Subject: Robot vacuum and mop, 100,000 a year

We make moulded housings, seals and small geared drives for household appliance brands, and want to add a complete robot vacuum cleaner that also mops. It is for people in flats with hard floors and some short carpet, who want sweeping, suction and damp wiping in one pass.

It has to go under low furniture, so no higher than 85 mm, and turn on the spot in a 400 mm gap between chair legs; bristles may brush the legs. It should weigh at most 3.5 kg empty, drive at 0.3 m/s, cross 15 mm door sills, notice furniture ahead and not drive forward down stairs.

Suction is 4,500 Pa with the inlet closed. We need room for 300 ml of dust and 220 ml of water, and one filling must last an hour at the wettest setting. One charge gives 2.5 hours at low suction, and recharging takes under 5 hours. Owners must empty it, fill it and clear hair from it without tools.

Our dock already exists. It sends two 38 kHz infrared beams and gives 20 V through two contacts 72 mm apart, which press up on the robot's underside 107 mm ahead of its centre and about 11 mm above the floor. The robot must meet IEC 60335-2-2, and plastic that encloses the battery must be rated V-0.

We have injection and insert moulding, rubber presses, die-cutting, stamping, turning, gear cutting, die casting, spring winding, painting and board assembly. Our regular suppliers cover motors, fans, batteries, bearings, textiles, sheet metal and packaging.

## Design

**What the rooms ask of it**

Full, the robot weighs about 3.3 kg, or 32 N. With 2.5 N on a front caster, each driving wheel carries about 15 N. On a level floor it must pull the damp pad, about 4 N × 0.5 = 2 N, and overcome rolling resistance, taken as a tenth of the weight, 3 N. That is 5 N in all. The sill is the hardest drive case, and a closed inlet is the hardest case for seals and ducts.

**A round body with a flat top**

A square that turns in a 400 mm gap can be only 283 mm wide, so the body is round, about 320 mm across and 76 mm high.

A laser turret would map better, but it must look over the lid, and only 9 mm remain below the height limit. I steer by gyroscope and wheel encoders instead. Each encoder has a four-pole magnet on the motor's tail. Through 54.4:1 it gives 218 edges a turn, one for each 0.94 mm of travel. The price is drift on long runs.

**Where dust, water and battery sit**

A tank inside the mop plate would need 220 ml over about 17,200 mm², which is 13 mm of depth where the belly clears the floor by 12. The water therefore shares one lift-out container with the dust. The dust chamber crosses the middle behind the roller, the tank fills the right rear and the fan the left rear.

A full tank sits 79 mm behind the axle and takes 2.4 N × 79 / 128 = 1.5 N off the caster. The battery lies 98 mm ahead of the axle and puts the same 1.5 N back. I estimate 2.5 to 5.5 N on the caster over all states.

**Wheels that follow a sill**

A fixed axle would hang in the air when the belly rests on a sill. Here each gearbox is itself a swing arm, 72 mm from pivot to axle. It drops 22 degrees, which is 27 mm. A 19 N spring acts 27 mm above the pivot and gives 19 × 27 / 72 = 7 N at the tyre near running height, and less as the arm drops. In normal driving the weight holds the arm on its upper stop.

The 65 mm tyre at 88 rpm gives 0.3 m/s. Rated torque is 0.15 N m a wheel, so two wheels push with 0.30 / 0.0325 = 9 N against the 5 N needed. That is 1.4 W at the wheel from a 3 W motor. To roll over a 15 mm edge, a wheel needs 15 N × 27 mm = 0.41 N m against a peak of 0.6.

At that peak the last gear pair carries 0.6 / 0.0168 = 36 N on 4.5 mm of face. This bends the 12-tooth pinion at about 30 MPa, which moulded nylon takes for short peaks. Acetal and nylon gears alternate along the train, and the motor pinions are brass. Each axle turns in two 8 × 16 × 5 ball bearings.

**Brushes**

The roller's head pivots 47 mm ahead of the roller and floats 5.3 mm, so that bristles set for hard floor also ride over carpet. A 10 W motor drives it through 7.4:1. At 1,200 rpm and 0.05 N m the roller takes 6.3 W. A latched guard holds the roller from below. Its ramp starts 0.9 mm above the belly, so that a sill lifts the head and meets no edge.

The side brush takes 0.03 N m at 185 rpm, 0.6 W from a 1.5 W motor through 30:1. Plain greased bearings are enough there. Hair winds round its shaft, and a screw in the hub would call for a screwdriver, so the soft hub snaps over a head on the shaft's end. Its lip, about 0.8 mm thick, stretches by 0.2 mm all round. With TPU of 30 MPa that presses with 2π × 0.8 × 0.2 × 30 / 1.5 = 20 N, and about as much pulls the brush off by hand. At its peak the motor drags at the bristles' roots with only 0.1 / 0.031 = 3 N.

**Air and water**

Air rises from the roller through a rubber bellows into the container, passes the pleated filter, drops into a duct in the chassis floor and enters the fan from below. The 60 mm impeller runs at 27,000 rpm, a tip speed of 85 m/s. The required 4,500 Pa is about half of air density times tip speed squared, which is reasonable for a radial fan.

A pump gives 1 to 3 ml a minute to a felt wick in the mop plate. Two springs and the plate's weight press the pad on the floor.

**Touch, stairs and dock**

The bumper slides 3 mm and yaws 1.5 degrees onto two switches. Six infrared boards look out through its window. Four more look at the floor, the front pair 129 mm ahead of centre. The centre of mass lies at most 24 mm ahead of the axle, so the robot has some 120 mm, or 0.4 s, to stop before it can fall. The caster rolls off after only 18 mm, though, and lets the belly down on the edge. Its roller then hangs below the edge and can bar the way back. Braking within those 18 mm, 0.06 s at full speed, has still to be worked out; if it fails, sensors and caster must move further apart. Two receivers behind the nose find the dock's beams, and two nickel-plated bronze pads under the floor take its 20 V.

**How the pieces are made**

At 100,000 a year the shells, arms, container and gears are injection moulded. This asks for draft on deep walls and slides at the bumper's window, the exhaust slots and the neck of the side brush's shaft.

- The chassis and battery cover are PC-ABS V0, and the other structural shells and gear cases PC-ABS.
- The container is clear PC, so that the owner sees its contents.
- TPU tyres are moulded over acetal hubs, and the side brush over its bristles.
- Bellows and exhaust duct are pressed in EPDM. Foam, felt and the mop pad are die-cut.
- Brass pinions are turned and hobbed, springs wound and charging pads stamped.

Motors, blower, pump, filter, battery, bearings, switches, magnets and screws are bought.

**Leads**

One main board lies flat in the front half with its sockets round the edge. Leads that would do harm if swapped have different plugs. Those to the wheel arms are tied to posts near the pivots, and the roller motor's lead has slack for the head's float.

**Building and opening it**

Arms, brush head, side drive and container are built aside. The chassis takes the sensors, pump, arms and head from above, then the wheel housings, ducts, fan and boards. The top cover closes it. Container, lid and bumper follow, and then the battery, mop and roller from below.

The owner lifts the lid, pulls out the container and unhooks its door. The mop, the roller guard, the side brush and the caster's roller unclip by hand. The battery is behind two screws.

**Check against the brief**

- Height 85 mm: met, 76.
- Turning in 400 mm: met, 355. The axle lies 17 mm behind the centre, so the nose sweeps a radius of 160.7 + 17 = 177.7 mm. The side bristles reach 215 mm from the turning point and bend.
- Mass 3.5 kg: met, 3.0 empty, and 3.2 even with twice the 200 g pack.
- Speed 0.3 m/s: met, π × 65 mm × 88 / 60 s.
- Sill 15 mm: missed on a square edge. Torque suffices, but on a square edge the tyre's lugs must bite, because friction alone would need a coefficient of 1.6. The caster's roller, 22 mm across, has its axle below such an edge and can't climb it, and the belly clears only 12 mm and slides over the edge while the springs alone load the tyres. The roller's guard still hangs up to 7 mm below the belly when its head is fully up, so the head needs about 2.6 times its float, which takes room from the container above. A ramp ahead of the caster must reach below the belly and lift the roller over; slope, clearance over carpet and dock, and the tyres' grip on the edge have to be tested.
- Furniture and stairs: to be tested. Nothing watches the floor behind, so the controller lets the robot reverse for 100 mm at most, and only along the way that it has just come or off the dock. Very dark floors can read as a drop, so the emitters' current and the threshold must be set on dark samples.
- Suction 4,500 Pa: to be tested. The fan is rated at just that at 14.4 V, which leaves nothing for leaks or for a pack run down to 12 V, so a stronger one must be chosen.
- Dust 300 ml: met, about 330.
- Water 220 ml: met, about 245.
- An hour at the wettest setting: met, 245 / 3 = 82 minutes.
- Run time 2.5 hours: missed at rated loads. 14.4 V × 2.6 Ah lasts that long only at a mean of 15 W, and the roller alone takes over 6 W at its rated torque. The wheels take 5 N × 0.3 m/s = 1.5 W. With the side brush that makes 6.3 + 0.6 + 1.5 = 8.4 W at the shafts, some 17 W from the pack at 50% efficiency, before the fan. Full suction takes 40 W for the fan alone and runs far shorter. The pack must grow by what a power measurement shows, at a cost in weight, room and charging current.
- Charging under 5 hours: to be tested. It takes 2.6 / 0.67 = 3.9 hours plus the taper at the end. The larger pack needs more current in proportion, and whether the dock can give it must be checked.
- Care without tools: met for dust, water, mop, roller, side brush and caster; missed for the driving wheels, which need a screwdriver if hair winds under their hubs. The wheels can't come off sideways, with 2 mm beside them in their wells, so their hubs need openings through which fingers can clear the hair, to be tested with the arms hanging. Only 13 mm lie between a hub's collar and its rim, too little for many fingers, so the room for them has still to be worked out.
- Dock: contact positions met, 72 mm apart, 107 ahead of centre and 11.4 above the floor; voltage met, as the charger takes 20 V; homing to be tested.
- V-0 round the battery: met by the grade of chassis and cover, and of the bought battery socket, which passes through the chassis. The grade ordered must carry V-0 at 1.4 mm, the thickness of the chassis floor over the cover's rim.
- IEC 60335-2-2: to be tested.
- Short carpet: to be tested, and only with the mop off, because the plate doesn't lift clear. Without it a reed switch stops the pump. So one pass over a mixed flat is missed. Only 3 mm lie between the wick's trough and the belly, so a plate that lifts clear takes room from the belly and the tank: does the buyer want that, with a lifting drive and carpet sensor, or separate runs?
- 100,000 a year: not yet shown. The processes suit it, but cavities, cycle times and assembly hours have to be worked out, and welding the tank's top and tufting the roller need machines or suppliers that the brief doesn't list.

I haven't yet built the ramp, the head's longer float, the stronger fan, the larger pack or the open hubs into the model that follows. All five hold up its release, and so does the buyer's answer on carpet.

design.py (build123d, millimetres) builds the pieces and their assembly, and ends with product, the parts list, where each made piece names the folder of its shop programs. Its other words: bodies: what moves as one, the first standing still; joins: how the copies of a body hold; joints: a tree, each at 0 in the pose drawn; stops: copies that meet at the end of a range; couples: gears, screws, belts and cables; followers: pushed along until they touch; rolls: how it runs on the floor; springs: their two ends; cables: drawn only; order: each copy with the way it comes from, and how far; show: about six seconds of the product at work; along: threaded on before the wire is fixed; bends: pressed aside as the other moves; in_place: wound, tied or threaded where it sits; limbs: a latch, tab or flap that bends as part of its piece; yearly: how many are made in a year; spec: the ratings, loads, sizes and flows of such a product; turn: leaves its place by turning; drives: what moves each axis; tools: tool points with their payload. Part 1 of 4:

FILE: design.py
"""The nose points to -y, the robot's left is +x; bearings are degrees from the nose toward the left."""

from itertools import accumulate
from math import acos, asin, atan2, cos, degrees, hypot, pi, radians, sin, tan

from build123d import *


SIDES = (1, -1)  # left, right
DRAFT, RIB_DRAFT = 1, 0.6
WALL, SHELL_WALL, DECK_WALL, FLOOR_WALL = 2, 2.5, 3, 3.4

# Skin
HEIGHT = 76
SKIN_R, SKIN_Z, SKIN_LEAN = 158.9, 30, 1.75  # the side wall at the bumper's lower edge, and its draft
RIM_R, GROOVE_R = 155, 153.2
LID_R, LID_SKIRT_Z, LID_WALL = 146, 72.3, 3.2
DECK_Z, DECK_R, LEDGE_Z, LEDGE_R = 71.5, 140.5, 69.1, 150.3
DECK_UNDER = DECK_Z - DECK_WALL
COVER_FOOT_Z = 25.5
BUMPER_WALL, FLANGE_R, FLANGE_Z = 3.1, 148.2, 71.3
BUMPER_END, END_SLANT, BUMPER_GAP = 20, 17, 6  # y of the lower corner; the ends lean forward
RIB_R, RIB_Z, RIB_FADE = 160.7, 37.5, (79, 88)
WINDOW_Z, WINDOW_END, WINDOW_SLANT, WINDOW_WALL, WINDOW_BEVEL = (41, 66), -9, 25.5, 2, 0.7
SIGHT_Z, SIGHT_END = (45, 56), -17  # the opening behind the window
STRIP_Z, STRIP_R, STRIP_INNER_R = 21.5, 158.2, 145
VENTS, VENT_TOP, VENT_PITCH, VENT_HEIGHT, VENT_START = 6, 65.5, 6, 2.6, 23
VENT_LENGTH = 48
KEYS_Y, KEYS_WIDTH, KEYS_LENGTH = -87, 15, 36
KEY_FOOT_Z = 67.2

# Bumper guide
BUMP_TRAVEL, BUMP_YAW = 3, 1.5
GUIDE_Y, GUIDE_SIZE = -147, (7, 3.6)
STRIP_SCREW_R, STRIP_SCREW_BEARINGS, BUMPER_BOSS_Z = 154.2, (11, 36, 70), 37
BUMP_Z, BUMP_SPRING_X, BUMP_SPRING_Y, BUMP_SPRING_D, BUMP_SPRING_WIRE, BUMP_PEG, PUSHER_X = 58.7, 121, (-89, -67.8), 7, 0.5, 12, 108
SKIRT_R, SKIRT_Y, SKIRT_Z = 150.7, (-4, 25.5), 27

# Lid hinge, grip and catch
HINGE_Y, HINGE_Z, HINGE_X, LID_OPEN = -139, 70.8, 20, 90
HINGE_PIN, LUG_WIDTH, EAR_WIDTH, LID_STOPS_X = (2.5, 16), 6, 5, (-7.5, -2.5, 2.5, 7.5)
EARS_X = [HINGE_X + s * (LUG_WIDTH / 2 + 0.2 + EAR_WIDTH / 2) for s in (-1, 1)]
TAB_WIDTH, SCOOP_R, SCOOP_Z = 40, 147.5, 55  # the lid's tab, and the scoop under it in the rear wall
CATCH_AT, MAGNET, LID_PLAY = (40, 131), (8, 3), 0.1  # the pair holds 12 N; the seals lift the lid with 4
DETENT_Y, DETENT_Z, DETENT_SIZE, DETENT_RIB_X = -148.4, 61, (10, 4), (8.6, 11.4)  # a rubber foot: the lid's edge rolls past it just before it stands upright

# Chassis
FLOOR_Z, FLAT_R = 12, 116
FLOOR_TOP = FLOOR_Z + FLOOR_WALL
SHELF_R, SHELF_Z, SHELF_TOP = (140, 151), 23.8, 26.2
BASE_R, BASE_Z, BASE_START, LIP_R = 157.4, (17.8, 25), 26, 156.2  # the dark base behind the bumper, and its lip inside the top cover
FRONT_WALL_Z, FRONT_WALL_END = 46, -12
TOWERS, TOWER_Z = [(88, -106), (-83, -73), (141.7, 15), (-141.7, 15), (106, 106.5), (-106, 106.5), (30, 147.3)], 58
BAY_Z, BAY_GAP = 68.2, 0.7
BULKHEAD_Y, BULKHEAD_Z = (-58.2, -54.8), 52

# Gearboxes: each stage is (module, pinion's teeth, wheel's teeth); u runs from the motor to the output, w from the motor's face into the box
WHEEL_TRAIN = ((0.5, 12, 36), (0.6, 19, 41), (0.8, 15, 36), (0.8, 12, 42))  # 54.4:1
ROLLER_TRAIN = ((0.6, 12, 47), (0.7, 19, 36))  # 7.4:1
SIDE_TRAIN = ((0.5, 10, 54), (0.5, 10, 56))  # 30.2:1
PRESSURE_ANGLE, PINION_SHIFT, BACKLASH = 20, 0.4, 0.08  # backlash: off each tooth
LAYERS, BOX_DEPTH = ((2.5, 7), (7.5, 12)), 12.5
BOX_TOP = BOX_DEPTH + WALL
GEAR_PIN_D, GEAR_PIN_W, GEAR_PIN_LENGTH = 2, 0.7, 14
BEARING_BORE, BEARING_D, BEARING_WIDTH, SQUARE = 8, 16, 5, 5.6  # BEARING 688, and the drive square on a wheel's axle
SMALL_BEARING = (3, 7, 3)  # BEARING 683
# Can motors: diameter, length, boss, shaft, screw spacing, thread
WHEEL_MOTOR = (24.4, 30.8, 6.4, 2, 17, 3)
ROLLER_MOTOR = (27.7, 38, 10, 2.3, 16, 2.5)
SIDE_MOTOR = (24.4, 18.4, 6.4, 2, 17, 2)
KNURL_RISE, KNURL_LENGTH, TAG_R, TAG_LENGTH, TAIL_BOSS = 0.02, 3.5, 8.75, 4, (8, 1.5)  # the band on a shaft that grips its pinion; the solder tags; the rear bearing
ENCODER_D, ENCODER_BORE, ENCODER_WALL, ENCODER_R, ENCODER_TAIL, ENCODER_MAGNET = 23.6, 4, 1.2, 8, 5.7, (12, 2.5)


def shafts(train):
    return [0, *accumulate(m * (pinion + wheel) / 2 for m, pinion, wheel in train)]


# Wheels and their arms
WHEEL_D, WHEEL_WIDTH, WHEEL_OUTER_X, LUGS = 65, 16, 115, 20
AXLE_Y, AXLE_Z = 17, WHEEL_D / 2
HUB_R, TYRE_KEYS = 28, 10
ARM_X, ARM_LENGTH, ARM_DROP = WHEEL_OUTER_X + 1, shafts(WHEEL_TRAIN)[-1], 22  # 22 degrees are 27 mm
PIVOT_Y = AXLE_Y - ARM_LENGTH
ARM_RADII, ARM_SCREWS = (14.5, 20.6), [(-7.5, 0), (39, 15.3), (39, -15.3), (ARM_LENGTH + 16, 15)]
SLEEVE_W, JOURNAL_D, PIVOT_D, WHEEL_BEARINGS_W = -18.7, 27.6, 4, (-10, -3)
HORN_EDGE, HORN_PIN, HORN_D = 10, (6.4, 26.5), 4  # at full drop
WELL_X, WELL_Y, WELL_STEP = (97, 133.2), (PIVOT_Y - 15.3, AXLE_Y + 34.5), (117, AXLE_Y + 22.5)
ROOF_Z = AXLE_Z + ARM_RADII[-1]
ROOF_TOP = ROOF_Z + WALL
HOUSING_SCREWS = [(113, -78), (124.5, WELL_STEP[1] + 7.8), (110, WELL_Y[1] + 7.3)]
WHEEL_SPRING_X, WHEEL_SPRING_D, WHEEL_SPRING_WIRE, ANCHOR_Y = 125, 6.5, 0.9, 35
SWITCH_SIZE, SWITCH_PEG = (12.8, 6.5, 5.8), (3.25, 1.75)
LEVER_FREE, LEVER_PRESSED, LEVER_SWING = 8.4, 5.4, 15  # from the pegs; the switch trips between 7.6 and 6, and lets go by 8.1
DROP_SWITCH_AT, BUMP_SWITCH_AT = (112.5, PIVOT_Y + HORN_EDGE + LEVER_PRESSED - SWITCH_PEG[1]), (104, -67)
PUSHER_Y = BUMP_SWITCH_AT[1] + SWITCH_PEG[1] - LEVER_FREE

# Caster
CASTER_Y, CASTER_TRAIL, CASTER_D, CASTER_WIDTH = -118, 7, 22, 18.4
CASTER_WELL_D, CASTER_ROOF_Z, CASTER_SOCKET_Z, FORK_Z, STEM_D, CASTER_AXLE_D = 40, 31.5, 42, 24, 4, 3

# Brush head
ROLLER_Y, ROLLER_Z, ROLLER_X = -15, 18.5, (-77, 71.5)
CORE_D, RIDGE_R, RIDGE_ANGLE, CORE_BORE, CORE_STEP_X = 14, 11, 26, 10, 42
SPLINE, SPLINE_PLAY, SPLINE_END = (7.8, 5, 2.2), 0.5, -10.5  # over the four lobes, root, width; the play lets the roller tilt out
ROLLER_MID = sum(ROLLER_X) / 2
TUFTS, TUFT_PITCH, TUFT_TWIST, TUFT_D, TUFT_DEPTH = 11, 6.3, 60, 2.5, 4.5  # in each half of a row
BLADE_LENGTH, BLADE_SKEW, BLADE_WALL, BLADE_Z = 69, 5.5, 1.5, (9.3, 18.2)
HOOD_R, HOOD_X, HOOD_FOOT = 20.3, (-80.2, 77), 12
CAP_X, CAP_SIZE = (-89.4, -80.4), 12
ROLLER_PIN, PIN_NECK = (3, 16), (2.2, 1, 2.6)  # the neck that the cap snaps into: diameter, from, to
THROAT_X, THROAT_Y, THROAT_Z = 28, (-8.5, 5), 43.5
HEAD_PIVOT_Y, HEAD_ARM_X, HEAD_FLOAT, TRUNNION_D = -62, 35, 6.5, 5  # 6.5 degrees are 5.3 mm
HEAD_STOP_X, TUFT_SWEEP = 55, 0.5  # the bristles bend that far on a hard floor
HEAD_CAP_Z, HEAD_CAP_SCREW = 22.8, 9
HEAD_SCREW_R, ROLLER_BOX_LEAN = 24.5, 28
ROLLER_RADII, ROLLER_BOX_SCREWS = (12.8, 17.2, 16), [(-7.6, 0), (6, 16), (33, 17)]
LATCH_X, LATCH_Z, GUARD_Z, MOUTH = 54, 21.5, 1.5, 12.3
GUARD_NOSE = (28.9, FLOOR_Z + 0.9)  # where the front ramp begins: ahead of the roller, and height
HEAD_OPENING = (-94.2, 94.2, -45, 13.3)

# Side brush
SIDE_AT, SIDE_R, SIDE_POSE = (-89, -95), 72, 190
SIDE_HEADING, SIDE_BOX_Z, SIDE_HUB_Z, SIDE_SQUARE = 147, 41.5, (7, 12.8), 4.8
SIDE_RADII, SIDE_BOX_SCREWS = (13.5, 16.4, 16.9), [(-8, 0), (50.4, 0)]
SIDE_MOUNTS = [(-100, -78), (-69, -85), (-59.5, -130.4)]
SIDE_ARM, SIDE_DROOP, SIDE_SAG = (31, 7.1), 9, 1.5  # where the bristles begin (radius, height), their slope and their bow

# Container
BIN_X, BIN_Y, BIN_TOP, BIN_WALL = 94, (16.2, 64), 69, 2.1  # 330 ml of dust, 245 of water
TONGUE_X, TONGUE_Y, TONGUE_Z = 35, -18, 53
DOOR_EAR_X, DOOR_FORK_X, DOOR_HINGE_OUT, DOOR_PIN, DOOR_OPEN = (15, 20), (9, 25), 3.2, (2, 16), 90  # each ear of the container lies in a fork of the door
DOOR_RIB = (1, 16)  # each lug stands that far over the door, and runs out that far behind its edge
DOOR_HINGE_Y = TONGUE_Y - DOOR_HINGE_OUT
DOOR_LATCH_X, DOOR_CATCH, DOOR_TAB = 20, 12, (22, 10)  # the catch lies that far under the door's top
FLAP_ROOT, FLAP_WALL, FLAP_OPEN = -9, 0.5, 45
TANK_X, TANK_R, TANK_Z = 5, 140, 24.2
PLENUM_Y, PLENUM_Z, FILTER_Y, FILTER_TOP = 39, 33, (41.8, 52), 66
OUTLET, FILTER_SEAL, FILTER_SEAL_WIDTH, FILTER_SEAL_ROOM = (13, 86, 54.2, 60.8), 3, 5, 1.9
FILL_AT, FILL_D, GRIP_AT = (-70, 88), 14, (-24, 80)
VALVE_AT, NOZZLE_AT, ELBOW_Z = (-58, 79), (0, 70), 19.5
PUMP_AT, PUMP_D, PUMP_Z, PUMP_HEIGHT = (-115, 74.5), 22, 21, 36
PUMP_BARB, ELBOW_BARB, BARB_D, HOSE_BORE, HOSE_D = (16, 2.5), 11, 3, 2, 4  # barbs: their reach, and height on the pump
BIN_LIFT = 60

# Fan and ducts
FAN_AT, FAN_EARS, FAN_INLET_D, IMPELLER_D = (49, 106), [(91.5, 114), (16, 134)], 32, 60
FAN_Z, FAN_MOUTH = (32.4, 58.5), (97, 69.5, 91.5)  # the outlet: its end, front and rear
DUCT_Z, DUCT_TOP, DUCT_SCREW, DUCT_SEAT_Z = 28, 31, (49, 44), 29.4
DUCT_GASKET_Z = DUCT_Z - 1.4
DUCT_OUTLINE = [(10.4, 47), (91, 47), (91, 70), (69, 118), (60, 127), (10.4, 127)]
FOAM_R, FOAM_WALL, FOAM_Z, FOAM_BEARINGS = 148.8, 6, (32, 66.5), (100.5, 129.5)

# Mop
MOP_X, MOP_Y, MOP_R, MOP_WALL, PAD_WALL, TAPE_WALL = 107, 46, 142, 3, 3, 0.6
MOP_CORNER = 16  # the tyres drop past the front corners
MOP_TOP = PAD_WALL + MOP_WALL
MOP_FLOAT, MOP_CATCH_Z, DEEP_BARB = (-0.9, 2), 16.5, 1.1  # down onto its hooks, up onto its ribs
MOP_HOOKS = [(99, 59.5, 0), (-99, 59.5, 180), (-20, 110, 90)]  # place, and the way the barb points
MOP_PEG_AT, MOP_PEG_D = (100, 86), 4
MOP_SPRING_AT, MOP_SPRING_D, MOP_SPRING_WIRE, MOP_SPRING_Z = (55, 92), 10, 0.5, FLOOR_Z + 1
WICK_WIDTH, WICK_WALL, DRIPS_X, DRIP_Y, DRIP_PLUG = 6, 3, (25, 75), 80.5, (6, 4)
TAPE_AT, TAPE_SIZE = [(0, 55), (0, 108)], (150, 12)

# Electrics
PACK_AT, PACK_SIZE = (10, -81.5), (135, 21, 38)
PACK_Z = FLOOR_Z + WALL
HUMP_Z = PACK_Z + PACK_SIZE[2] + 1.4
PACK_SCREWS = [(PACK_AT[0] + s * 75, -76) for s in SIDES]
PACK_POCKET, POCKET_Z, PACK_PLUG_AT, PACK_PLUG_SIZE, PACK_PLUG_Z = (-14, 21, -75, -59.8), 38, (12, -63.4), (11.6, 5.2), (26, 33.7, 46.1)  # MR30
TIE_POST, TIE_Z, TIE_SPAN, TIE_TURN, FORK_AT = (71, -61), 45, 4.4, 54, (131.7, -14.5)
BOARD_Z, BOARD_WALL = 58, 1.6
BOARD_TOP = BOARD_Z + BOARD_WALL
BOARD_OUTLINE = [(-62, -54), (70, -54), (70, -106), (56, -120), (-42, -120), (-42, -94), (-62, -94)]
BOARD_SCREWS = [(-56, -60), (52.5, -60), (13, -114), (-13, -114)]
KEY_SWITCH_Y, KEY_TRAVEL = [KEYS_Y - KEYS_LENGTH / 4, KEYS_Y + KEYS_LENGTH / 4], 0.3
SENSOR_SIZE, SENSOR_HOLE_Y, SENSOR_R, SENSOR_BEARINGS = (22, 11, 1.2), -2.4, 147.5, (19, 53, 80)
BEACON_Y, BEACON_SIZE, BEACON_HOLE_Y, BEACON_EYE_X = -135.5, (42, 13, 1.2), -2.1, 16
CLIFFS, CLIFF_SIZE, CLIFF_SEAT_Z = [(38, -129, 0), (-38, -129, 0), (141, -7, -90), (-141, -7, 90)], (25.4, 9.4), 31
REEDS_AT, REED_SIZE = [(-56, 92), (-20, 92)], (14, 3.3)  # for the container, and for the mop
BIN_MAGNET_AT, MOP_MAGNET_AT = [(x + s * 6, y) for (x, y), s in zip(REEDS_AT, (-1, 1))]  # each at the far end of its reed
CONTACT_AT, CONTACT_SIZE, CONTACT_WALL, CONTACT_Z, CONTACT_SCREW = (36, -107), 12, 0.5, (11.4, 22), 13
SPEAKER_R, SPEAKER_BEARING, SPEAKER_SIZE, SPEAKER_Z = 146, -112, (26, 8, 38), 23

# Thread-forming screws: pilot, clearance hole, boss
SMALL, LARGE = (1.8, 2.4, 5), (2.4, 3.2, 6.4)
PIN_KNURL = 0.2  # over the diameter of a pin that is pressed into plastic


# Sketches and features that the pieces share


def polar(r, bearing):
    return r * sin(radians(bearing)), -r * cos(radians(bearing))


def skin_r(z):
    return SKIN_R - (z - SKIN_Z) * tan(radians(SKIN_LEAN))


def rect(x0, x1, y0, y1, r=0):
    with BuildSketch() as sketch:
        with Locations(((x0 + x1) / 2, (y0 + y1) / 2)):
            RectangleRounded(abs(x1 - x0), abs(y1 - y0), r) if r else Rectangle(abs(x1 - x0), abs(y1 - y0))
    return sketch.sketch


def centred(width, depth, r=0):
    return rect(-width / 2, width / 2, -depth / 2, depth / 2, r)


def disc(x, y, d):
    with BuildSketch() as sketch:
        with Locations((x, y)):
            Circle(d / 2)
    return sketch.sketch


def outline(*corners):
    """A polygon; a third number rounds that corner."""
    with BuildSketch() as sketch:
        Polygon(*[c[:2] for c in corners], align=None)
        for x, y, r in (c for c in corners if len(c) > 2):
            fillet(sketch.vertices().sort_by_distance((x, y, 0))[0], r)
    return sketch.sketch


def rounded(shape, r):
    with BuildSketch() as sketch:
        add(shape)
        fillet(sketch.vertices(), r)
    return sketch.sketch


def belt(circles):
    """The outline drawn taut round circles (u, radius) on the x axis."""
    leans = [pi / 2 + asin((r1 - r0) / (u1 - u0)) for (u0, r0), (u1, r1) in zip(circles, circles[1:])]
    on = lambda circle, angle: (circle[0] + circle[1] * cos(angle), circle[1] * sin(angle))
    with BuildSketch() as sketch:
        with BuildLine():
            ThreePointArc(on(circles[0], leans[0]), on(circles[0], pi), on(circles[0], -leans[0]))
            ThreePointArc(on(circles[-1], leans[-1]), on(circles[-1], 0), on(circles[-1], -leans[-1]))
            for s in SIDES:
                for a, b, lean in zip(circles, circles[1:], leans):
                    Line(on(a, s * lean), on(b, s * lean))
                for circle, a, b in zip(circles[1:], leans, leans[1:]):
                    ThreePointArc(on(circle, s * a), on(circle, s * (a + b) / 2), on(circle, s * b))
        make_face()
    return sketch.sketch


def face_up(sketch):
    face = sketch.faces()[0]
    return face if face.normal_at().Z > 0 else -face


def straight(sketch, z0, z1):
    return Solid.extrude(face_up(sketch), (0, 0, z1 - z0)).translate((0, 0, z0))


def drafted(sketch, wide, narrow, draft=DRAFT):
    """The sketch at the height wide, leaning in toward the height narrow."""
    solid = Solid.extrude_taper(face_up(sketch), (0, 0, abs(narrow - wide)), draft)
    return (solid if narrow > wide else solid.mirror(Plane.XY)).translate((0, 0, wide))


def parted(sketch, z0, level, z1):
    """Widest at the parting level."""
    return drafted(sketch, level, z0) + drafted(sketch, level, z1)


def across(sketch, x0=-200, x1=200):
    """A sketch in (y, z), extruded along x."""
    return Plane.YZ * straight(sketch, x0, x1)


def turned(*profile):
    """A profile in (radius, z), revolved about z, with its seam at the back."""
    return Solid.revolve(Plane.YZ * face_up(outline(*profile)), 360, Axis.Z)


def rod(x, y, d, z0, z1):
    return Solid.make_cylinder(d / 2, abs(z1 - z0), Plane((x, y, min(z0, z1))))


def cross_rod(y, z, d, x0, x1):
    return Plane.YZ * rod(y, z, d, x0, x1)


def post(x, y, d, root, tip, draft=RIB_DRAFT):
    """A drafted boss or cored hole, d across at its tip."""
    height = abs(tip - root)
    return Solid.make_cone(d / 2 + height * tan(radians(draft)), d / 2, height, Plane((x, y, root), z_dir=(0, 0, tip - root)))


def bore(x, y, d, mouth, floor, lead=0.3, draft=0):
    """A hole or seat with its lead-in."""
    way = 1 if floor > mouth else -1
    return Pos(x, y) * turned((0, mouth), (d / 2 + lead, mouth), (d / 2, mouth + way * lead), (d / 2 - (abs(floor - mouth) - lead) * tan(radians(draft)), floor), (0, floor))


def pilot(x, y, size, mouth, floor):
    """For a thread-forming screw."""
    return bore(x, y, size[0], mouth, floor, draft=RIB_DRAFT)


def cut(*solids):
    add(list(solids), mode=Mode.SUBTRACT)


def both_sides(*solids):
    return [*solids, *(solid.mirror(Plane.YZ) for solid in solids)]


def ahead_of(y, z, slant):
    """All that lies ahead of a line through (y, z) which leans forward as it rises."""
    lean = tan(radians(slant))
    return across(outline((-200, 0), (y + z * lean, 0), (y - (100 - z) * lean, 100), (-200, 100)))


def snap_hook(root, catch, width, barb=0.8):
    """A hook on x = 0 to 1.2, its barb toward +x; both flanks of the barb lead."""
    crest, tip = catch - 0.3 + barb, catch + 2.2 + barb
    side = outline((-0.3, root), (1.2, root), (1.2, catch - 0.3), (1.2 + barb, crest), (1.2 + barb, crest + 0.5), (0.8, tip), (0, tip))
    return Plane.XZ * straight(side, -width, width) & drafted(centred(10, width), root, catch + 4)


def hook_window(catch, beyond=0):
    """Under a hook's barb, for the steel that forms it."""
    return drafted(rect(1.2 - (catch - 0.3) * tan(radians(RIB_DRAFT)), 2.9, -4.4, 4.4), 0, catch - 0.3 + beyond, RIB_DRAFT)


STRIP_SCREWS = [polar(STRIP_SCREW_R, s * b) for s in SIDES for b in STRIP_SCREW_BEARINGS]
SENSOR_PLACES = [Pos(*polar(SENSOR_R, s * b)) * Rot(0, 0, s * b) for s in SIDES for b in SENSOR_BEARINGS]
CLIFF_PLACES = [Pos(x, y) * Rot(0, 0, turn) for x, y, turn in CLIFFS]
CONTACT_PLACES = [Pos(s * CONTACT_AT[0], CONTACT_AT[1]) * Rot(0, 0, 90 - s * 90) for s in SIDES]
HOOK_PLACES = [Pos(x, y) * Rot(0, 0, turn) for x, y, turn in MOP_HOOKS]
SPEAKER_PLACE = Pos(*polar(SPEAKER_R, SPEAKER_BEARING)) * Rot(0, 0, SPEAKER_BEARING)


# Skin


def keys_outline(gap=0):
    with BuildSketch() as sketch:
        with Locations((0, KEYS_Y)):
            SlotOverall(KEYS_LENGTH + 2 * gap, KEYS_WIDTH + 2 * gap, rotation=90)
    return sketch.sketch


def bin_outline(gap=0):
    """The container from above: the tongue over the roller, the dust chamber, and the tank at the right rear."""
    x, tongue, front, rear = BIN_X + gap, TONGUE_X + gap, BIN_Y[0] - gap, BIN_Y[1] + gap
    plan = outline((-x, front), (-tongue, front), (-tongue, TONGUE_Y - gap), (tongue, TONGUE_Y - gap), (tongue, front), (x, front), (x, rear), (TANK_X + gap, rear), (TANK_X + gap, 150), (-x, 150))
    return rounded(plan & disc(0, 0, 2 * (TANK_R + gap)), 3)


def door_tab(gap=0):
    return rect(DOOR_LATCH_X - DOOR_TAB[0] / 2 - gap, DOOR_LATCH_X + DOOR_TAB[0] / 2 + gap, BIN_Y[1] - 6, BIN_Y[1] + DOOR_TAB[1] + gap, 2 + gap)


def window_seat(gap=0, proud=0):
    """The band that the window fills, bevelled so that the slide draws at the sides too."""
    (low, high), bevel = (WINDOW_Z[0] + gap, WINDOW_Z[1] - gap), WINDOW_BEVEL
    flare = proud * bevel / WINDOW_WALL
    band = turned((skin_r(low - flare) + proud, low - flare), (skin_r(high + flare) + proud, high + flare), (skin_r(high - bevel) - WINDOW_WALL, high - bevel), (skin_r(low + bevel) - WINDOW_WALL, low + bevel))
    band += straight(rect(gap - 2.3, 2.3 - gap, -170, WINDOW_WALL - 0.1 - skin_r(high)), high - 1, high) & rod(0, 0, 2 * (skin_r(high) + proud - 0.1), 0, HEIGHT)  # centring lug
    end = lambda z: WINDOW_END - gap - (z - WINDOW_Z[0]) * tan(radians(WINDOW_SLANT))
    return band & across(outline((-200, low - 0.6), (end(low - 0.6), low - 0.6, 1.5), (end(high + 0.6), high + 0.6, 4), (-200, high + 0.6)))


def sight():
    low, high = SIGHT_Z
    return across(outline((-170, low - 1), (SIGHT_END, low + 0.8), (SIGHT_END, high - 1.8), (-170, high))) - rod(0, 0, 307, 0, HEIGHT)


def bumper_gusset():
    """Pushes the switch's lever, and carries the spring, whose first coils are pressed on a cross-shaped peg."""
    x, y, r = BUMP_SPRING_X, BUMP_SPRING_Y[0], BUMP_SPRING_D / 2 - BUMP_SPRING_WIRE
    plan = outline((PUSHER_X - 4, -125), (x + 6, -125), (x + 4.5, y), (PUSHER_X + 7, y), (PUSHER_X + 5.8, PUSHER_Y), (PUSHER_X - 2, PUSHER_Y))
    wedge = across(outline((-125, BUMP_Z - 1.4), (-70, BUMP_Z - 0.8), (-70, BUMP_Z + 0.8), (-125, BUMP_Z + 1.4)))
    upright = straight(outline((x - 1.2, -125), (x + 1.2, -125), (x + 0.6, -70), (x - 0.6, -70)), 50, 70)
    peg = Pos(x, y, BUMP_Z) * Rot(-90, 0, 45) * turned((0, -15), (r + 0.2, -15), (r + 0.02, 2), (r - 1.2, BUMP_PEG), (0, BUMP_PEG))
    return ((straight(plan, 50, 70) & wedge) + (peg & (wedge + upright))) & rod(0, 0, 2 * skin_r(BUMP_Z) - 2 * WINDOW_WALL - 1, 50, 70)


def make_bumper():
    inner = lambda z: skin_r(z) - BUMPER_WALL
    with BuildPart() as bumper:
        add(turned((SKIN_R, SKIN_Z), (skin_r(HEIGHT), HEIGHT, 1.6), (RIM_R, HEIGHT, 0.8), (GROOVE_R, FLANGE_Z, 1), (FLANGE_R, FLANGE_Z), (FLANGE_R, LEDGE_Z + 0.35), (inner(LEDGE_Z), LEDGE_Z + 0.1), (inner(39), 39), (156.55, BUMPER_BOSS_Z), (156.7, SKIN_Z)))
        # The rubbing rib, which fades out toward the ends
        fade = [polar(RIB_R + 0.3, RIB_FADE[0]), polar(SKIN_R - 0.8, RIB_FADE[1])]
        reach = outline((fade[0][0] + 20, -200), *fade, *[(-x, y) for x, y in fade[::-1]], (-fade[0][0] - 20, -200))
        add(turned((157.5, SKIN_Z), (RIB_R, SKIN_Z), (RIB_R - 0.15, RIB_Z - 0.5, 0.8), (157.5, RIB_Z + 0.3)) & drafted(reach, SKIN_Z, 40))
        add(ahead_of(BUMPER_END, SKIN_Z, END_SLANT), mode=Mode.INTERSECT)
        cut(straight(outline(*[(s * x, y) for s in SIDES for x, y in ((62, -133), (47, -145.6))[::s]]) & disc(0, 0, 303), LEDGE_Z, HEIGHT))  # the open lid dips in here
        cut(window_seat(proud=0.5))
        cut(sight())
        add(both_sides(bumper_gusset()))
        add([post(x, y, 5.4, BUMPER_BOSS_Z, SKIN_Z) for x, y in STRIP_SCREWS])
        cut(*[pilot(x, y, SMALL, SKIN_Z, SKIN_Z + 5.6) for x, y in STRIP_SCREWS])
    return bumper.part


def make_window():
    with BuildPart() as window:
        add(window_seat(gap=0.08))
    return window.part


def make_bumper_strip():
    with BuildPart() as strip:
        add(turned((STRIP_R, SKIN_Z), (STRIP_R - 0.4, STRIP_Z, 2), (STRIP_INNER_R, STRIP_Z), (STRIP_INNER_R, STRIP_Z + WALL), (155.8, STRIP_Z + WALL, 0.8), (156.1, SKIN_Z)))
        add(ahead_of(BUMPER_END, SKIN_Z, -2), mode=Mode.INTERSECT)
        cut(*both_sides(straight(rect(WELL_X[0], WELL_X[1] + 1, WELL_Y[0] - BUMP_TRAVEL - 2, 0), STRIP_Z, STRIP_Z + WALL)))  # room for the wheel arms
        tower = drafted(Pos(0, -STRIP_SCREW_R) * (disc(0, 0, 7) + rect(-3.5, 3.5, -2.7, 0)) & disc(0, 0, 314), STRIP_Z + 1, SKIN_Z, RIB_DRAFT)
        add([Rot(0, 0, s * bearing) * tower for s in SIDES for bearing in STRIP_SCREW_BEARINGS])
        cut(*[post(x, y, 4.6, STRIP_Z - 1, SKIN_Z - WALL) for x, y in STRIP_SCREWS])
        cut(*[rod(x, y, SMALL[1], STRIP_Z, SKIN_Z) for x, y in STRIP_SCREWS])
        # The lug that the bumper slides and yaws on
        with BuildSketch(Plane((0, GUIDE_Y, STRIP_Z + 1))):
            Ellipse(GUIDE_SIZE[0] / 2, GUIDE_SIZE[1] / 2)
        extrude(amount=SHELF_TOP - STRIP_Z - 0.8)
    return strip.part


def vent_slots():
    """Left, the fan's exhaust; right, the speaker's."""
    slots = []
    for k in range(VENTS):
        y, z = VENT_START + k * VENT_PITCH * tan(radians(WINDOW_SLANT)), VENT_TOP - k * VENT_PITCH
        slot = Plane.YZ * drafted(rect(y, y + VENT_LENGTH, z - VENT_HEIGHT / 2 - 0.1, z + VENT_HEIGHT / 2 + 0.1, 1.1), 165, 125, RIB_DRAFT)
        slots.append(slot - rod(0, 0, 2 * SKIRT_R + 2, 0, HEIGHT))
    return slots


def lid_stop():
    """The side of a rib that the open lid bears on."""
    stop = HINGE_Y - (DECK_Z + LID_PLAY - HINGE_Z)
    return outline((stop, 63.3), (-130, 63.3), (-109, DECK_UNDER), (-109, HINGE_Z), (stop, HINGE_Z))


def hinge_ears():
    """A lug of the lid lies between them, so that the pin is in double shear."""
    side = across(lid_stop() + disc(HINGE_Y, HINGE_Z, HINGE_PIN[0] + 3.1))
    return [side & parted(rect(x - EAR_WIDTH / 2, x + EAR_WIDTH / 2, -145, -105), 60, HINGE_Z, 75) for x in EARS_X]


def hinge_holes(d):
    return both_sides(cross_rod(HINGE_Y, HINGE_Z, d, EARS_X[0] - EAR_WIDTH / 2 - 0.2, EARS_X[1] + EAR_WIDTH / 2 + 0.2))


def scoop(out=0):
    """Room for two fingers under the lid's tab."""
    side = turned((SCOOP_R - out, HEIGHT + 1), (SCOOP_R + 0.4 - out, SCOOP_Z - out, 3 + out), (165, SCOOP_Z - 5 - out), (165, HEIGHT + 1))
    return side & drafted(rect(-TAB_WIDTH / 2 - 0.4 - out, TAB_WIDTH / 2 + 0.4 + out, 100, 170), HEIGHT + 1, 40)


def make_top_cover():
    with BuildPart() as cover:
        # Behind the bumper: deck, groove, rim and side wall
        add(turned((0, DECK_Z), (GROOVE_R, DECK_Z, 1), (RIM_R, HEIGHT, 0.8), (skin_r(HEIGHT), HEIGHT, 1.6), (skin_r(COVER_FOOT_Z), COVER_FOOT_Z), (skin_r(COVER_FOOT_Z) - SHELL_WALL, COVER_FOOT_Z), (skin_r(DECK_UNDER) - DECK_WALL, DECK_UNDER), (0, DECK_UNDER)))
        cut(ahead_of(BUMPER_END + BUMPER_GAP, SKIN_Z, END_SLANT))
        cut(straight(disc(0, 0, 2 * SKIRT_R + 1) & rect(-160, 160, 0, 14.3), DECK_UNDER, HEIGHT))
        # In front: deck, and the ledge that the bumper's flange rides on
        front = turned((0, DECK_Z), (DECK_R, DECK_Z), (DECK_R + 0.3, LEDGE_Z), (LEDGE_R, LEDGE_Z), (LEDGE_R, LEDGE_Z - WALL), (DECK_R - 1.8, LEDGE_Z - WALL), (DECK_R - 2.1, DECK_UNDER), (0, DECK_UNDER))
        add(front & ahead_of(SKIRT_Y[1] + 1, HEIGHT, 0))
        # Skirts close the gaps at the bumper's ends and stop its yaw
        skirt = turned((SKIRT_R, LEDGE_Z), (SKIRT_R - 0.4, SKIRT_Z), (SKIRT_R - 2, SKIRT_Z), (SKIRT_R - 2.5, LEDGE_Z))
        add(both_sides(skirt & drafted(rect(140, 160, *SKIRT_Y), LEDGE_Z + 1, SKIRT_Z - 1)))
        cut(straight(bin_outline(BAY_GAP), 66, HEIGHT), straight(keys_outline(0.4), 66, HEIGHT), straight(rect(-47, 47, -160, HINGE_Y + 4), 60, HEIGHT))
        cut(straight(door_tab(BAY_GAP), 66, HEIGHT), straight(rect(-DOOR_FORK_X[1] - 1, DOOR_FORK_X[1] + 1, DOOR_HINGE_Y - 6.5, 0, 2), 66, HEIGHT))
        add(scoop(WALL) & rod(0, 0, 2 * skin_r(DECK_UNDER) - 2, 0, DECK_UNDER + 0.5))
        cut(scoop())
        cut(*both_sides(*vent_slots()))
        add([*both_sides(*hinge_ears()), *[across(lid_stop()) & drafted(rect(x - 1.2, x + 1.2, -145, -105), HINGE_Z, 60, RIB_DRAFT) for x in LID_STOPS_X]])
        cut(*hinge_holes(HINGE_PIN[0]))
        # Posts end the brush head's float, and keep the switches on their pegs and pump and speaker in their seats
        add(both_sides(post(HEAD_STOP_X, ROLLER_Y + 0.7, 4.4, DECK_UNDER + 0.05, ROLLER_Z + (ROLLER_Y - HEAD_PIVOT_Y) * sin(radians(HEAD_FLOAT)) + HOOD_R + WALL)))
        add(SPEAKER_PLACE * post(8, 0, 2.8, DECK_UNDER + 0.05, SPEAKER_Z + SPEAKER_SIZE[2] + 0.1))
        add(both_sides(*[post(x + 3.5, y - 1.2, 2.8, DECK_UNDER + 0.05, ROOF_TOP + SWITCH_SIZE[2] + 0.1) for x, y in (DROP_SWITCH_AT, BUMP_SWITCH_AT)]))
        add(post(PUMP_AT[0], PUMP_AT[1] + 6, 2.8, DECK_UNDER + 0.05, PUMP_Z + PUMP_HEIGHT + 0.1))
        add([post(x, y, LARGE[2], DECK_UNDER + 0.05, TOWER_Z) for x, y in TOWERS])
        cut(*[pilot(x, y, LARGE, TOWER_Z, TOWER_Z + 9) for x, y in TOWERS])
        add(rod(*CATCH_AT, MAGNET[0] + 3.6, DECK_Z - MAGNET[1] - 1.7, DECK_Z))
        cut(rod(*CATCH_AT, MAGNET[0] + 0.1, DECK_Z - MAGNET[1] - 0.1, DECK_Z))
    return cover.part


def hinge_lug():
    r = HINGE_PIN[0] / 2 + 1.8
    return across(rect(HINGE_Y - r, HINGE_Y + r, HINGE_Z, HEIGHT - 1) + disc(HINGE_Y, HINGE_Z, 2 * r - 0.1)) & drafted(Pos(HINGE_X, HINGE_Y) * centred(LUG_WIDTH, 2 * r), HEIGHT - 1, 60)


def lid_tab():
    """Carries the rim across the scoop, and is what a finger lifts."""
    top = LID_SKIRT_Z + WALL
    side = turned((LID_R - 1, LID_SKIRT_Z), (LID_R - 1, top), (GROOVE_R + 1.1, top, 0.5), (RIM_R, HEIGHT, 0.8), (skin_r(HEIGHT), HEIGHT, 1.6), (skin_r(LID_SKIRT_Z), LID_SKIRT_Z))
    return side & drafted(rect(-TAB_WIDTH / 2, TAB_WIDTH / 2, 100, 170), LID_SKIRT_Z, HEIGHT + 1)


def make_lid():
    under = HEIGHT - LID_WALL
    with BuildPart() as lid:
        add(turned((0, HEIGHT), (LID_R - 0.1, HEIGHT, 0.5), (LID_R, LID_SKIRT_Z), (LID_R - WALL, LID_SKIRT_Z), (LID_R - WALL, under), (0, under)))
        add(lid_tab())
        # Ribs keep the container on its seals, a pad stiffens the hinge, and the magnet's boss rests on the deck
        pad = [(EARS_X[1], -150), (EARS_X[1], HINGE_Y + 4.5), (42, HINGE_Y + 4.5), (24, -116)]
        with BuildSketch(Plane.XY.offset(DECK_Z + LID_PLAY)):
            for r in (130, 55):
                Circle(r + 0.7)
                Circle(r - 0.7, mode=Mode.SUBTRACT)
            with PolarLocations(92.5, 5, start_angle=-30, angular_range=300):
                Rectangle(75, 1.4)
            add(outline(*pad, *[(-x, y) for x, y in pad[::-1]]) & disc(0, 0, 2 * LID_R - 0.3))
        extrude(amount=under - DECK_Z - LID_PLAY)
        add(rod(*CATCH_AT, MAGNET[0] + 3, DECK_Z, under))
        cut(straight(keys_outline(0.4), DECK_Z, HEIGHT), rod(*CATCH_AT, MAGNET[0] + 0.1, DECK_Z, DECK_Z + MAGNET[1]))
        cut(*both_sides(*[straight(Pos(x, HINGE_Y + 0.4) * centred(EAR_WIDTH + 0.4, 7.2), DECK_Z, under + 1) for x in EARS_X]))
        add(both_sides(hinge_lug()))
        cut(*hinge_holes(HINGE_PIN[0] + 0.2))
    return lid.part


def make_key():
    """Half of the oval, about its switch; the round end points to -y."""
    half = lambda gap: Pos(0, -KEY_SWITCH_Y[0]) * (keys_outline(gap) & rect(-20, 20, -120, KEYS_Y - 0.2 + gap))
    with BuildPart() as key:
        add(drafted(half(0.1), KEY_FOOT_Z, HEIGHT, RIB_DRAFT))
        add(straight(half(1.5) & rect(-20, 20, -20, KEYS_LENGTH / 4 - 1), KEY_FOOT_Z, DECK_UNDER - 0.1))  # under the deck
        cut(drafted(half(-1.3), KEY_FOOT_Z, HEIGHT - 1.5))
        add(post(0, 0, 5.8, HEIGHT - 1, BOARD_TOP + 4.6))
        cut(bore(0, 0, 3.45, BOARD_TOP + 4.6, BOARD_TOP + 7), post(0, 0, 2.4, BOARD_TOP + 6, HEIGHT - 1.5))
    return key.part




def belly():
    """All that lies above the underside: flat in the middle, ramped toward the rim."""
    front = turned((0, FLOOR_Z), (FLAT_R, FLOOR_Z), (SHELF_R[0], 21), (SHELF_R[0] + 0.2, SHELF_Z), (SHELF_R[1], SHELF_Z), (SHELF_R[1], 80), (0, 80))
    rear = turned((0, FLOOR_Z), (FLAT_R, FLOOR_Z), (BASE_R - 0.1, BASE_Z[0], 1), (BASE_R + 0.1, BASE_Z[1]), (LIP_R, BASE_Z[1]), (LIP_R, 80), (0, 80))
    return front + (rear - ahead_of(BASE_START, SHELF_Z, 2))


def above_floor():
    front = turned((0, FLOOR_TOP), (FLAT_R - 0.5, FLOOR_TOP), (SHELF_R[0] - 2.8, 23.4), (SHELF_R[0] - 2.4, SHELF_TOP), (175, SHELF_TOP), (175, 90), (0, 90))
    rear = turned((0, FLOOR_TOP), (FLAT_R - 0.5, FLOOR_TOP), (BASE_R - 3.2, 20.7), (BASE_R - 3, SHELF_TOP + 1), (0, SHELF_TOP + 1))
    return front + (rear - ahead_of(BASE_START + 3, SHELF_Z, 2))


def footing():
    """All that lies above the middle of the floor, where walls and bosses end."""
    flat = [(0, FLOOR_Z + 1.5), (FLAT_R, FLOOR_Z + 1.5)]
    front = turned(*flat, (SHELF_R[0] - 1.3, 22), (SHELF_R[0] - 1.1, SHELF_Z + 1.2), (175, SHELF_Z + 1.2), (175, 90), (0, 90))
    rear = turned(*flat, (BASE_R - 1.5, BASE_Z[0] + 1.4), (BASE_R - 1.4, 30), (0, 30))
    return front + (rear - ahead_of(BASE_START + 1.5, SHELF_Z, 2))


def floor_top(x, y):
    return min(FLOOR_TOP + max(hypot(x, y) - FLAT_R, 0) * (0.38 if y < BASE_START else 0.15), SHELF_TOP)


def well_outline(out=0):
    (x0, x1), (y0, y1), (step_x, step_y) = WELL_X, WELL_Y, WELL_STEP
    r = 1 + out
    return outline((x0 - out, y0 - out, r), (x1 - 1.6 + 0.7 * out, y0 - out, r), (x1 + out, y0 + 6), (x1 + out, step_y + out, r), (step_x + out, step_y + out), (step_x + out, y1 + out, r), (x0 - out, y1 + out, r))


def pivot_seats():
    return [cross_rod(PIVOT_Y, AXLE_Z, JOURNAL_D + 0.4, WELL_X[0] - 3, WELL_X[0] + 1), cross_rod(PIVOT_Y, AXLE_Z, PIVOT_D + 0.2, WELL_X[1] - 1, WELL_X[1] + 3)]


def pack_outline(out=0, r=2):
    return Pos(*PACK_AT) * centred(PACK_SIZE[0] + 2 * out, PACK_SIZE[1] + 2 * out, r)


def pack_plug_outline(inset=0):
    """Two chamfers key it."""
    x, y = (size / 2 - inset for size in PACK_PLUG_SIZE)
    return outline((-x, -y), (x - 1.4, -y), (x, 1.4 - y), (x, y - 1.4), (x - 1.4, y), (-x, y))


def pack_cover_outline(gap=0):
    plate = pack_outline(2.1 + gap, 3) + Pos(0, PACK_POCKET[3] - PACK_AT[1] - PACK_SIZE[1] / 2) * pack_outline(2.1 + gap, 3)
    ear = 4.3 + gap
    return plate + [rect(x - ear, x + ear, y - ear, y + ear, 3.5) + rect(x, PACK_AT[0], y - ear, y + ear) for x, y in PACK_SCREWS]


def chassis_cores():
    """The rooms that open downward: wheel wells, battery bay with the pocket for its plug, caster well, screw towers."""
    return [
        *both_sides(drafted(well_outline(0.25), FLOOR_Z - 1, AXLE_Z, RIB_DRAFT)),
        drafted(pack_outline(0.9), FLOOR_Z - 1, HUMP_Z, RIB_DRAFT),
        drafted(rect(*PACK_POCKET, 1.5), FLOOR_Z - 1, POCKET_Z, RIB_DRAFT),
        post(0, CASTER_Y, CASTER_WELL_D, FLOOR_Z - 1, CASTER_ROOF_Z),
        *[post(x, y, 6.4, FLOOR_Z - 1, TOWER_Z - SHELL_WALL) for x, y in TOWERS],
        *[post(x, y, 3.4, FLOOR_Z - 1, BOARD_Z - 8) for x, y in BOARD_SCREWS],
    ]


def bay_walls():
    front, rear = HEAD_OPENING[3], TANK_R + BAY_GAP
    arc = turned((rear, FLOOR_Z), (rear + 4, FLOOR_Z), (rear + 3.4, BAY_Z), (rear + 0.6, BAY_Z))
    wall = lambda x0, x1, y0, y1: drafted(rect(x0, x1, y0, y1), FLOOR_Z, BAY_Z, RIB_DRAFT)
    side = BIN_X + 0.4
    return [
        wall(-side - 0.4, side + 0.4, front, front + 2.7) - drafted(rect(-TONGUE_X - 2, TONGUE_X + 2, 0, 30), BAY_Z + 1, TONGUE_Z - 2),
        wall(side, side + 2.7, WELL_Y[1] + 2.2, BIN_Y[1] + 3),
        wall(-side - 2.7, -side, WELL_Y[1] + 2.2, BIN_Y[1] + 0.5),
        wall(-side - 2.7, -side, PUMP_AT[1] + 8, 105),
        wall(TANK_X + 0.3, TANK_X + 3, BIN_Y[1] + 0.5, rear + 2),
        arc & wall(-side - 2.7, TANK_X + 3.01, 60, 150),
        *both_sides(drafted(rect(side - 1.5, side + 2, front + 0.2, front + 2.5), FLOOR_Z, AXLE_Z), drafted(rect(side + 0.3, side + 2.9, WELL_Y[1] + 0.8, WELL_Y[1] + 5), FLOOR_Z, AXLE_Z)),
    ]


def front_wall():
    """Stands behind the bumper, with gaps for the strip's screw towers and the wheel housings. Its middle rises to carry the lid's detent, and parts the dock's two receivers."""
    wall = turned((SHELF_R[1] - 3, SHELF_TOP - 1), (SHELF_R[1], SHELF_TOP - 1), (SHELF_R[1], SHELF_TOP), (SHELF_R[1] - 0.25, FRONT_WALL_Z), (SHELF_R[1] - 2.75, FRONT_WALL_Z))
    corner = drafted(outline(polar(140, 58.5), polar(170, 58.5), polar(170, 73), polar(140, 73)), FRONT_WALL_Z + 1, SHELF_TOP)
    top = DETENT_Z + DETENT_SIZE[0] / 2 + 0.5
    middle = turned((SHELF_R[1] - 2.75, FRONT_WALL_Z), (SHELF_R[1] - 0.25, FRONT_WALL_Z), (SHELF_R[1] - 0.45, top), (SHELF_R[1] - 2.55, top)) & drafted(rect(-DETENT_RIB_X[1] - 0.6, DETENT_RIB_X[1] + 0.6, -160, -140), FRONT_WALL_Z, top + 1)
    return (wall & ahead_of(FRONT_WALL_END, FRONT_WALL_Z, DRAFT)) - both_sides(corner) + middle


def floor_ribs():
    """Under the tank, from the bay to the rim, under the exhaust, behind the front wall and the detent, and the bulkhead ahead of the brush head."""
    radial = lambda bearing, r0, r1, top: Rot(0, 0, bearing) * drafted(rect(-1.2, 1.2, -r1, -r0), FLOOR_Z, top, RIB_DRAFT)
    return [
        *[drafted(rect(x - 1.1, x + 1.1, VALVE_AT[1] + 8, ((TANK_R + 2) ** 2 - x * x) ** 0.5), FLOOR_Z, TANK_Z, RIB_DRAFT) for x in (-72, -40, -8)],
        *both_sides(*[drafted(rect(*DETENT_RIB_X, 1.4 - SHELF_R[1], end), FLOOR_Z, top, RIB_DRAFT) for end, top in ((BEACON_Y - 4.6, DETENT_Z), (BEACON_Y + 2, FRONT_WALL_Z))]),
        *[radial(bearing, TANK_R + 2, BASE_R - 2, SHELF_TOP - 0.2) for bearing in (181, 193, 205, 217)],
        *[radial(bearing, 126, BASE_R - 2, SHELF_TOP - 0.2) for bearing in (118, 126)],
        *[radial(bearing, r, SHELF_R[1] - 1.5, FRONT_WALL_Z - 4) for bearing, r in ((29, 107), (47, 124))],
        *[drafted(rect(x0, x1, *BULKHEAD_Y), FLOOR_Z, BULKHEAD_Z, RIB_DRAFT) for x0, x1 in ((-64, -43), (-20, 27), (51, 64))],
    ]


def duct_outline(inset=0):
    plan = outline(*DUCT_OUTLINE)
    return Face(plan.wire().offset_2d(-inset)) if inset else plan


def speaker_seat():
    width, depth, _ = SPEAKER_SIZE
    collar = drafted(centred(width + 4.4, depth + 4.4, 3), FLOOR_Z, SPEAKER_Z + 3) - drafted(centred(width - 0.03, depth - 0.03, 1), SPEAKER_Z + 3, FLOOR_Z, RIB_DRAFT)
    return collar + both_sides(drafted(rect(6, 8, -depth / 2 - 1, depth / 2 + 1), FLOOR_Z, SPEAKER_Z, RIB_DRAFT))


def pump_seat():
    """Open toward the pump's two barbs."""
    collar = post(0, 0, PUMP_D + 3.6, FLOOR_Z, PUMP_Z + 8) - post(0, 0, PUMP_D - 0.28, PUMP_Z + 8, FLOOR_Z)
    return collar - drafted(rect(0, 16, -7.4, 7.4), PUMP_Z + 9, PUMP_Z) + drafted(centred(2, PUMP_D + 2), FLOOR_Z, PUMP_Z, RIB_DRAFT)

def make_chassis():
    base = FLOOR_Z + 0.5
    housing_screws = [(s * x, y) for s in SIDES for x, y in HOUSING_SCREWS]
    head_arms = [s * HEAD_ARM_X for s in SIDES]
    side_z = SIDE_BOX_Z - WALL
    collar = centred(CLIFF_SIZE[0] + 3.4, CLIFF_SIZE[1] + 3.4, 3)
    with BuildPart() as chassis:
        add([*bay_walls(), *floor_ribs(), *both_sides(post(*TIE_POST, 4, base, TIE_Z + 5))])
        # Wheel wells, battery hump with a rib under the keys, caster well with its socket
        add(both_sides(drafted(well_outline(WALL + 0.25), base, AXLE_Z, RIB_DRAFT)))
        add([drafted(pack_outline(3.8, 5), base, HUMP_Z + WALL, RIB_DRAFT), straight(rect(-1, 1, -93, -70), HUMP_Z, BOARD_Z), *[post(x, y, 11.5, base, PACK_Z + 3) for x, y in PACK_SCREWS]])
        add(drafted(rect(PACK_POCKET[0] - 2.2, PACK_POCKET[1] + 2.2, PACK_POCKET[2], BULKHEAD_Y[0] + 1), base, POCKET_Z + 3, RIB_DRAFT))
        add([post(0, CASTER_Y, CASTER_WELL_D + 2 * WALL, base, CASTER_ROOF_Z + WALL), drafted(rect(-9, 9, CASTER_Y + 18, PACK_AT[1]), base, CASTER_ROOF_Z + 1), post(0, CASTER_Y, 8, CASTER_ROOF_Z, CASTER_SOCKET_Z)])
        # Suction duct under the fan
        add(drafted(duct_outline(), base, DUCT_GASKET_Z) - drafted(duct_outline(SHELL_WALL), DUCT_GASKET_Z, base - 1))
        add(drafted(Pos(*DUCT_SCREW) * rect(-1.6, 1.6, 0, 4), base, DUCT_GASKET_Z - 1))
        # Towers and bosses
        add([*[post(x, y, 9.6, base, TOWER_Z) for x, y in TOWERS], *[post(x, y, 6.6, base, BOARD_Z) for x, y in BOARD_SCREWS]])
        bosses = [
            *[(x, y, AXLE_Z, LARGE) for x, y in housing_screws],
            *[(x, y, side_z, SMALL) for x, y in SIDE_MOUNTS],
            *[(x, y, DUCT_Z, LARGE) for x, y in FAN_EARS],
            (*DUCT_SCREW, DUCT_Z, SMALL),
            *[(x + HEAD_CAP_SCREW, HEAD_PIVOT_Y, HEAD_CAP_Z, SMALL) for x in head_arms],
            *[(s * (CONTACT_AT[0] + CONTACT_SCREW), CONTACT_AT[1], CONTACT_Z[1], SMALL) for s in SIDES],
            *[(place.position.X, place.position.Y, FRONT_WALL_Z, SMALL) for place in SENSOR_PLACES],
            (0, BEACON_Y, FRONT_WALL_Z, SMALL),
        ]
        add([*[post(x, y, size[2] - 0.2, base, z) for x, y, z, size in bosses], *[post(x, y, SMALL[2], PACK_Z, PACK_Z + 7) for x, y in PACK_SCREWS]])
        # Cradles and lower stops of the brush head
        add([drafted(rect(x + s * 2.3, x + s * 5, HEAD_PIVOT_Y - 7, HEAD_PIVOT_Y + 5), base, HEAD_CAP_Z, RIB_DRAFT) for x in head_arms for s in SIDES])
        add([straight(rect(x - 3, x + 3, -48.5, -46), base, ROLLER_Z - 3) for x in head_arms])
        # Seats of floor sensors, speaker, pump, water elbows and reeds, and the pads that the mop's hooks catch on
        add([place * drafted(collar, base, CLIFF_SEAT_Z, RIB_DRAFT) for place in CLIFF_PLACES])
        add([SPEAKER_PLACE * speaker_seat(), Pos(*PUMP_AT) * pump_seat()])
        add([straight(Pos(*at) * centred(12, 11, 3), base, FLOOR_TOP + 2.5) for at in (VALVE_AT, NOZZLE_AT)])
        add([straight(Pos(x, y + s * (REED_SIZE[1] / 2 + 0.8)) * centred(10, 1.5), base, FLOOR_TOP + 2.5) for x, y in REEDS_AT for s in SIDES])
        add([place * straight(rect(1, 5, -4, 4), base, MOP_CATCH_Z) for place in HOOK_PLACES])
        add(footing(), mode=Mode.INTERSECT)
        add(belly() - above_floor() + front_wall())
        cut(*chassis_cores())
        cut(straight(pack_cover_outline(0.3), FLOOR_Z - 1, PACK_Z), straight(Pos(*PACK_PLUG_AT) * pack_plug_outline(-0.05), POCKET_Z - 1, POCKET_Z + 3.5))
        cut(*both_sides(*pivot_seats()), straight(rect(*HEAD_OPENING, 2), FLOOR_Z - 1, FLOOR_TOP + 0.5))
        cut(*[pilot(x, y, size, z, max(z - 7 * size[0], floor_top(x, y))) for x, y, z, size in bosses])
        cut(*[pilot(x, y, SMALL, PACK_Z, PACK_Z + 5.6) for x, y in PACK_SCREWS], *[pilot(x, y, LARGE, BOARD_Z, BOARD_Z - 9) for x, y in BOARD_SCREWS])
        cut(*[rod(x, y, LARGE[1], TOWER_Z - 4, TOWER_Z) for x, y in TOWERS], bore(0, CASTER_Y, STEM_D + 0.2, CASTER_ROOF_Z, CASTER_SOCKET_Z))
        notch = disc(HEAD_PIVOT_Y, ROLLER_Z, TRUNNION_D + 0.3) + outline((HEAD_PIVOT_Y - 2.6, ROLLER_Z - 0.2), (HEAD_PIVOT_Y + 2.6, ROLLER_Z - 0.2), (HEAD_PIVOT_Y + 2.9, 24), (HEAD_PIVOT_Y - 2.9, 24))
        cut(*[across(notch, x - 5.6, x + 5.6) for x in head_arms])
        cut(*[place * drafted(centred(*CLIFF_SIZE, 1.6), CLIFF_SEAT_Z, FLOOR_Z, RIB_DRAFT) for place in CLIFF_PLACES])
        cut(*[rod(*at, 8.1, FLOOR_TOP, FLOOR_TOP + 3) for at in (VALVE_AT, NOZZLE_AT)], rod(*NOZZLE_AT, 4, FLOOR_Z - 1, FLOOR_TOP))
        # Openings: side brush shaft, charging contacts, the mop's hooks, pegs and springs, the bumper's lug and the strip's towers
        cut(rod(*SIDE_AT, 12, FLOOR_Z, SHELF_TOP), *[place * straight(centred(CONTACT_SIZE + 3, CONTACT_SIZE + 2, 1), FLOOR_Z - 1, 19) for place in CONTACT_PLACES])
        cut(*[place * straight(rect(-1.2, 1.5, -4.4, 4.4), FLOOR_Z - 1, MOP_CATCH_Z + 0.5) for place in HOOK_PLACES])
        cut(*both_sides(rod(*MOP_PEG_AT, MOP_PEG_D + 0.5, FLOOR_Z, 20), bore(*MOP_SPRING_AT, MOP_SPRING_D + 0.8, FLOOR_Z, MOP_SPRING_Z, 0.6)))
        cut(straight(Pos(0, GUIDE_Y + BUMP_TRAVEL / 2) * centred(GUIDE_SIZE[0] + 0.3, GUIDE_SIZE[1] + BUMP_TRAVEL, 1), SHELF_Z - 1, SHELF_TOP + 0.5))
        cut(*[drafted(disc(x, y + BUMP_TRAVEL / 2, 15.6), FRONT_WALL_Z + 1, SHELF_Z - 1) for x, y in STRIP_SCREWS])
    return chassis.part


def make_battery_cover():
    with BuildPart() as cover:
        add(straight(pack_cover_outline(), FLOOR_Z, PACK_Z))
        cut(*[rod(x, y, SMALL[1], FLOOR_Z, PACK_Z) for x, y in PACK_SCREWS])
    return cover.part


# Gears and gear cases


def tip_radius(module, count, shift):
    """A shifted pinion is topped, to keep a land on its teeth."""
    return module * (count / 2 + 1 + min(shift, 0.5 * shift))


def teeth(module, count, shift, phase=0):
    """An involute gear's outline; a tooth points along x, turned by phase pitches."""
    angle, pitch = radians(PRESSURE_ANGLE), module * count / 2
    base, root, tip = pitch * cos(angle), pitch - module * (1.25 - shift), tip_radius(module, count, shift)
    involute = lambda a: tan(a) - a
    half = lambda r: (pi / 2 + 2 * shift * tan(angle)) / count - BACKLASH / (2 * pitch) + involute(angle) - involute(acos(base / max(r, base)))
    start, edges = max(base, root), []
    for k in range(count):
        at = lambda r, s, n=k: Vector(r * cos(a := 2 * pi * (n + phase) / count + s * half(r)), r * sin(a))
        flank = lambda s: Edge.make_three_point_arc(at(start, s), at(0.55 * start + 0.45 * tip, s), at(tip, s))
        edges += [flank(-1), Edge.make_line(at(tip, -1), at(tip, 1)), flank(1), Edge.make_line(at(root, 1), at(root, -1, k + 1))]
        if base > root:
            edges += [Edge.make_line(at(root, s), at(base, s)) for s in SIDES]
    return Face(Wire(edges))


def shift_of(stage):
    return PINION_SHIFT if stage[1] < 17 else 0


def pinion_teeth(stage, w0, w1):
    return straight(teeth(stage[0], stage[1], shift_of(stage)), w0, w1)


def wheel_teeth(stage, w0, w1, hub):
    """A gap faces the pinion. Both faces are cored out to a web, or only the first where the hub leaves no room."""
    module, _, count = stage
    rim = module * (count - 3.5) - 3
    rings = [(hub, w0, w0 + 1.3), (hub, w1 - 1.3, w1)] if rim > hub + 2 else [(5, w0, w0 + 2.6)]
    return straight(teeth(module, count, -shift_of(stage), (count + 1) % 2 / 2), w0, w1) - [rod(0, 0, rim, a, b) - rod(0, 0, d, a, b) for d, a, b in rings]


def motor_pinion(train, motor):
    with BuildPart() as pinion:
        add(pinion_teeth(train[0], LAYERS[0][0] - 0.2, LAYERS[0][1] + 0.2))
        cut(bore(0, 0, motor[3], LAYERS[0][0] - 0.2, BOX_DEPTH, 0.2))
    return pinion.part


def cluster(train, k):
    """The wheel of stage k with the pinion of the next; they change layers."""
    (a0, a1), (b0, b1) = LAYERS
    root = train[k + 1][0] * (train[k + 1][1] - 2.5)
    with BuildPart() as gear:
        add(wheel_teeth(train[k], *LAYERS[k % 2], 2 * tip_radius(*train[k + 1][:2], shift_of(train[k + 1])) + 0.6))
        add(pinion_teeth(train[k + 1], *((a0, b0) if k % 2 else (a1, b1))))
        cut(post(0, 0, GEAR_PIN_D + 0.1, *((a0, b1) if k % 2 else (b1, a0)), 0.55))
        if root > 11:
            cut(post(0, 0, root - 3.4, b1, a0 + 2) - post(0, 0, 4.6, a0 + 2, b1))
    return gear.part


def square_drive(size, wide, narrow):
    return drafted(centred(size, size, size / 7), wide, narrow, RIB_DRAFT)
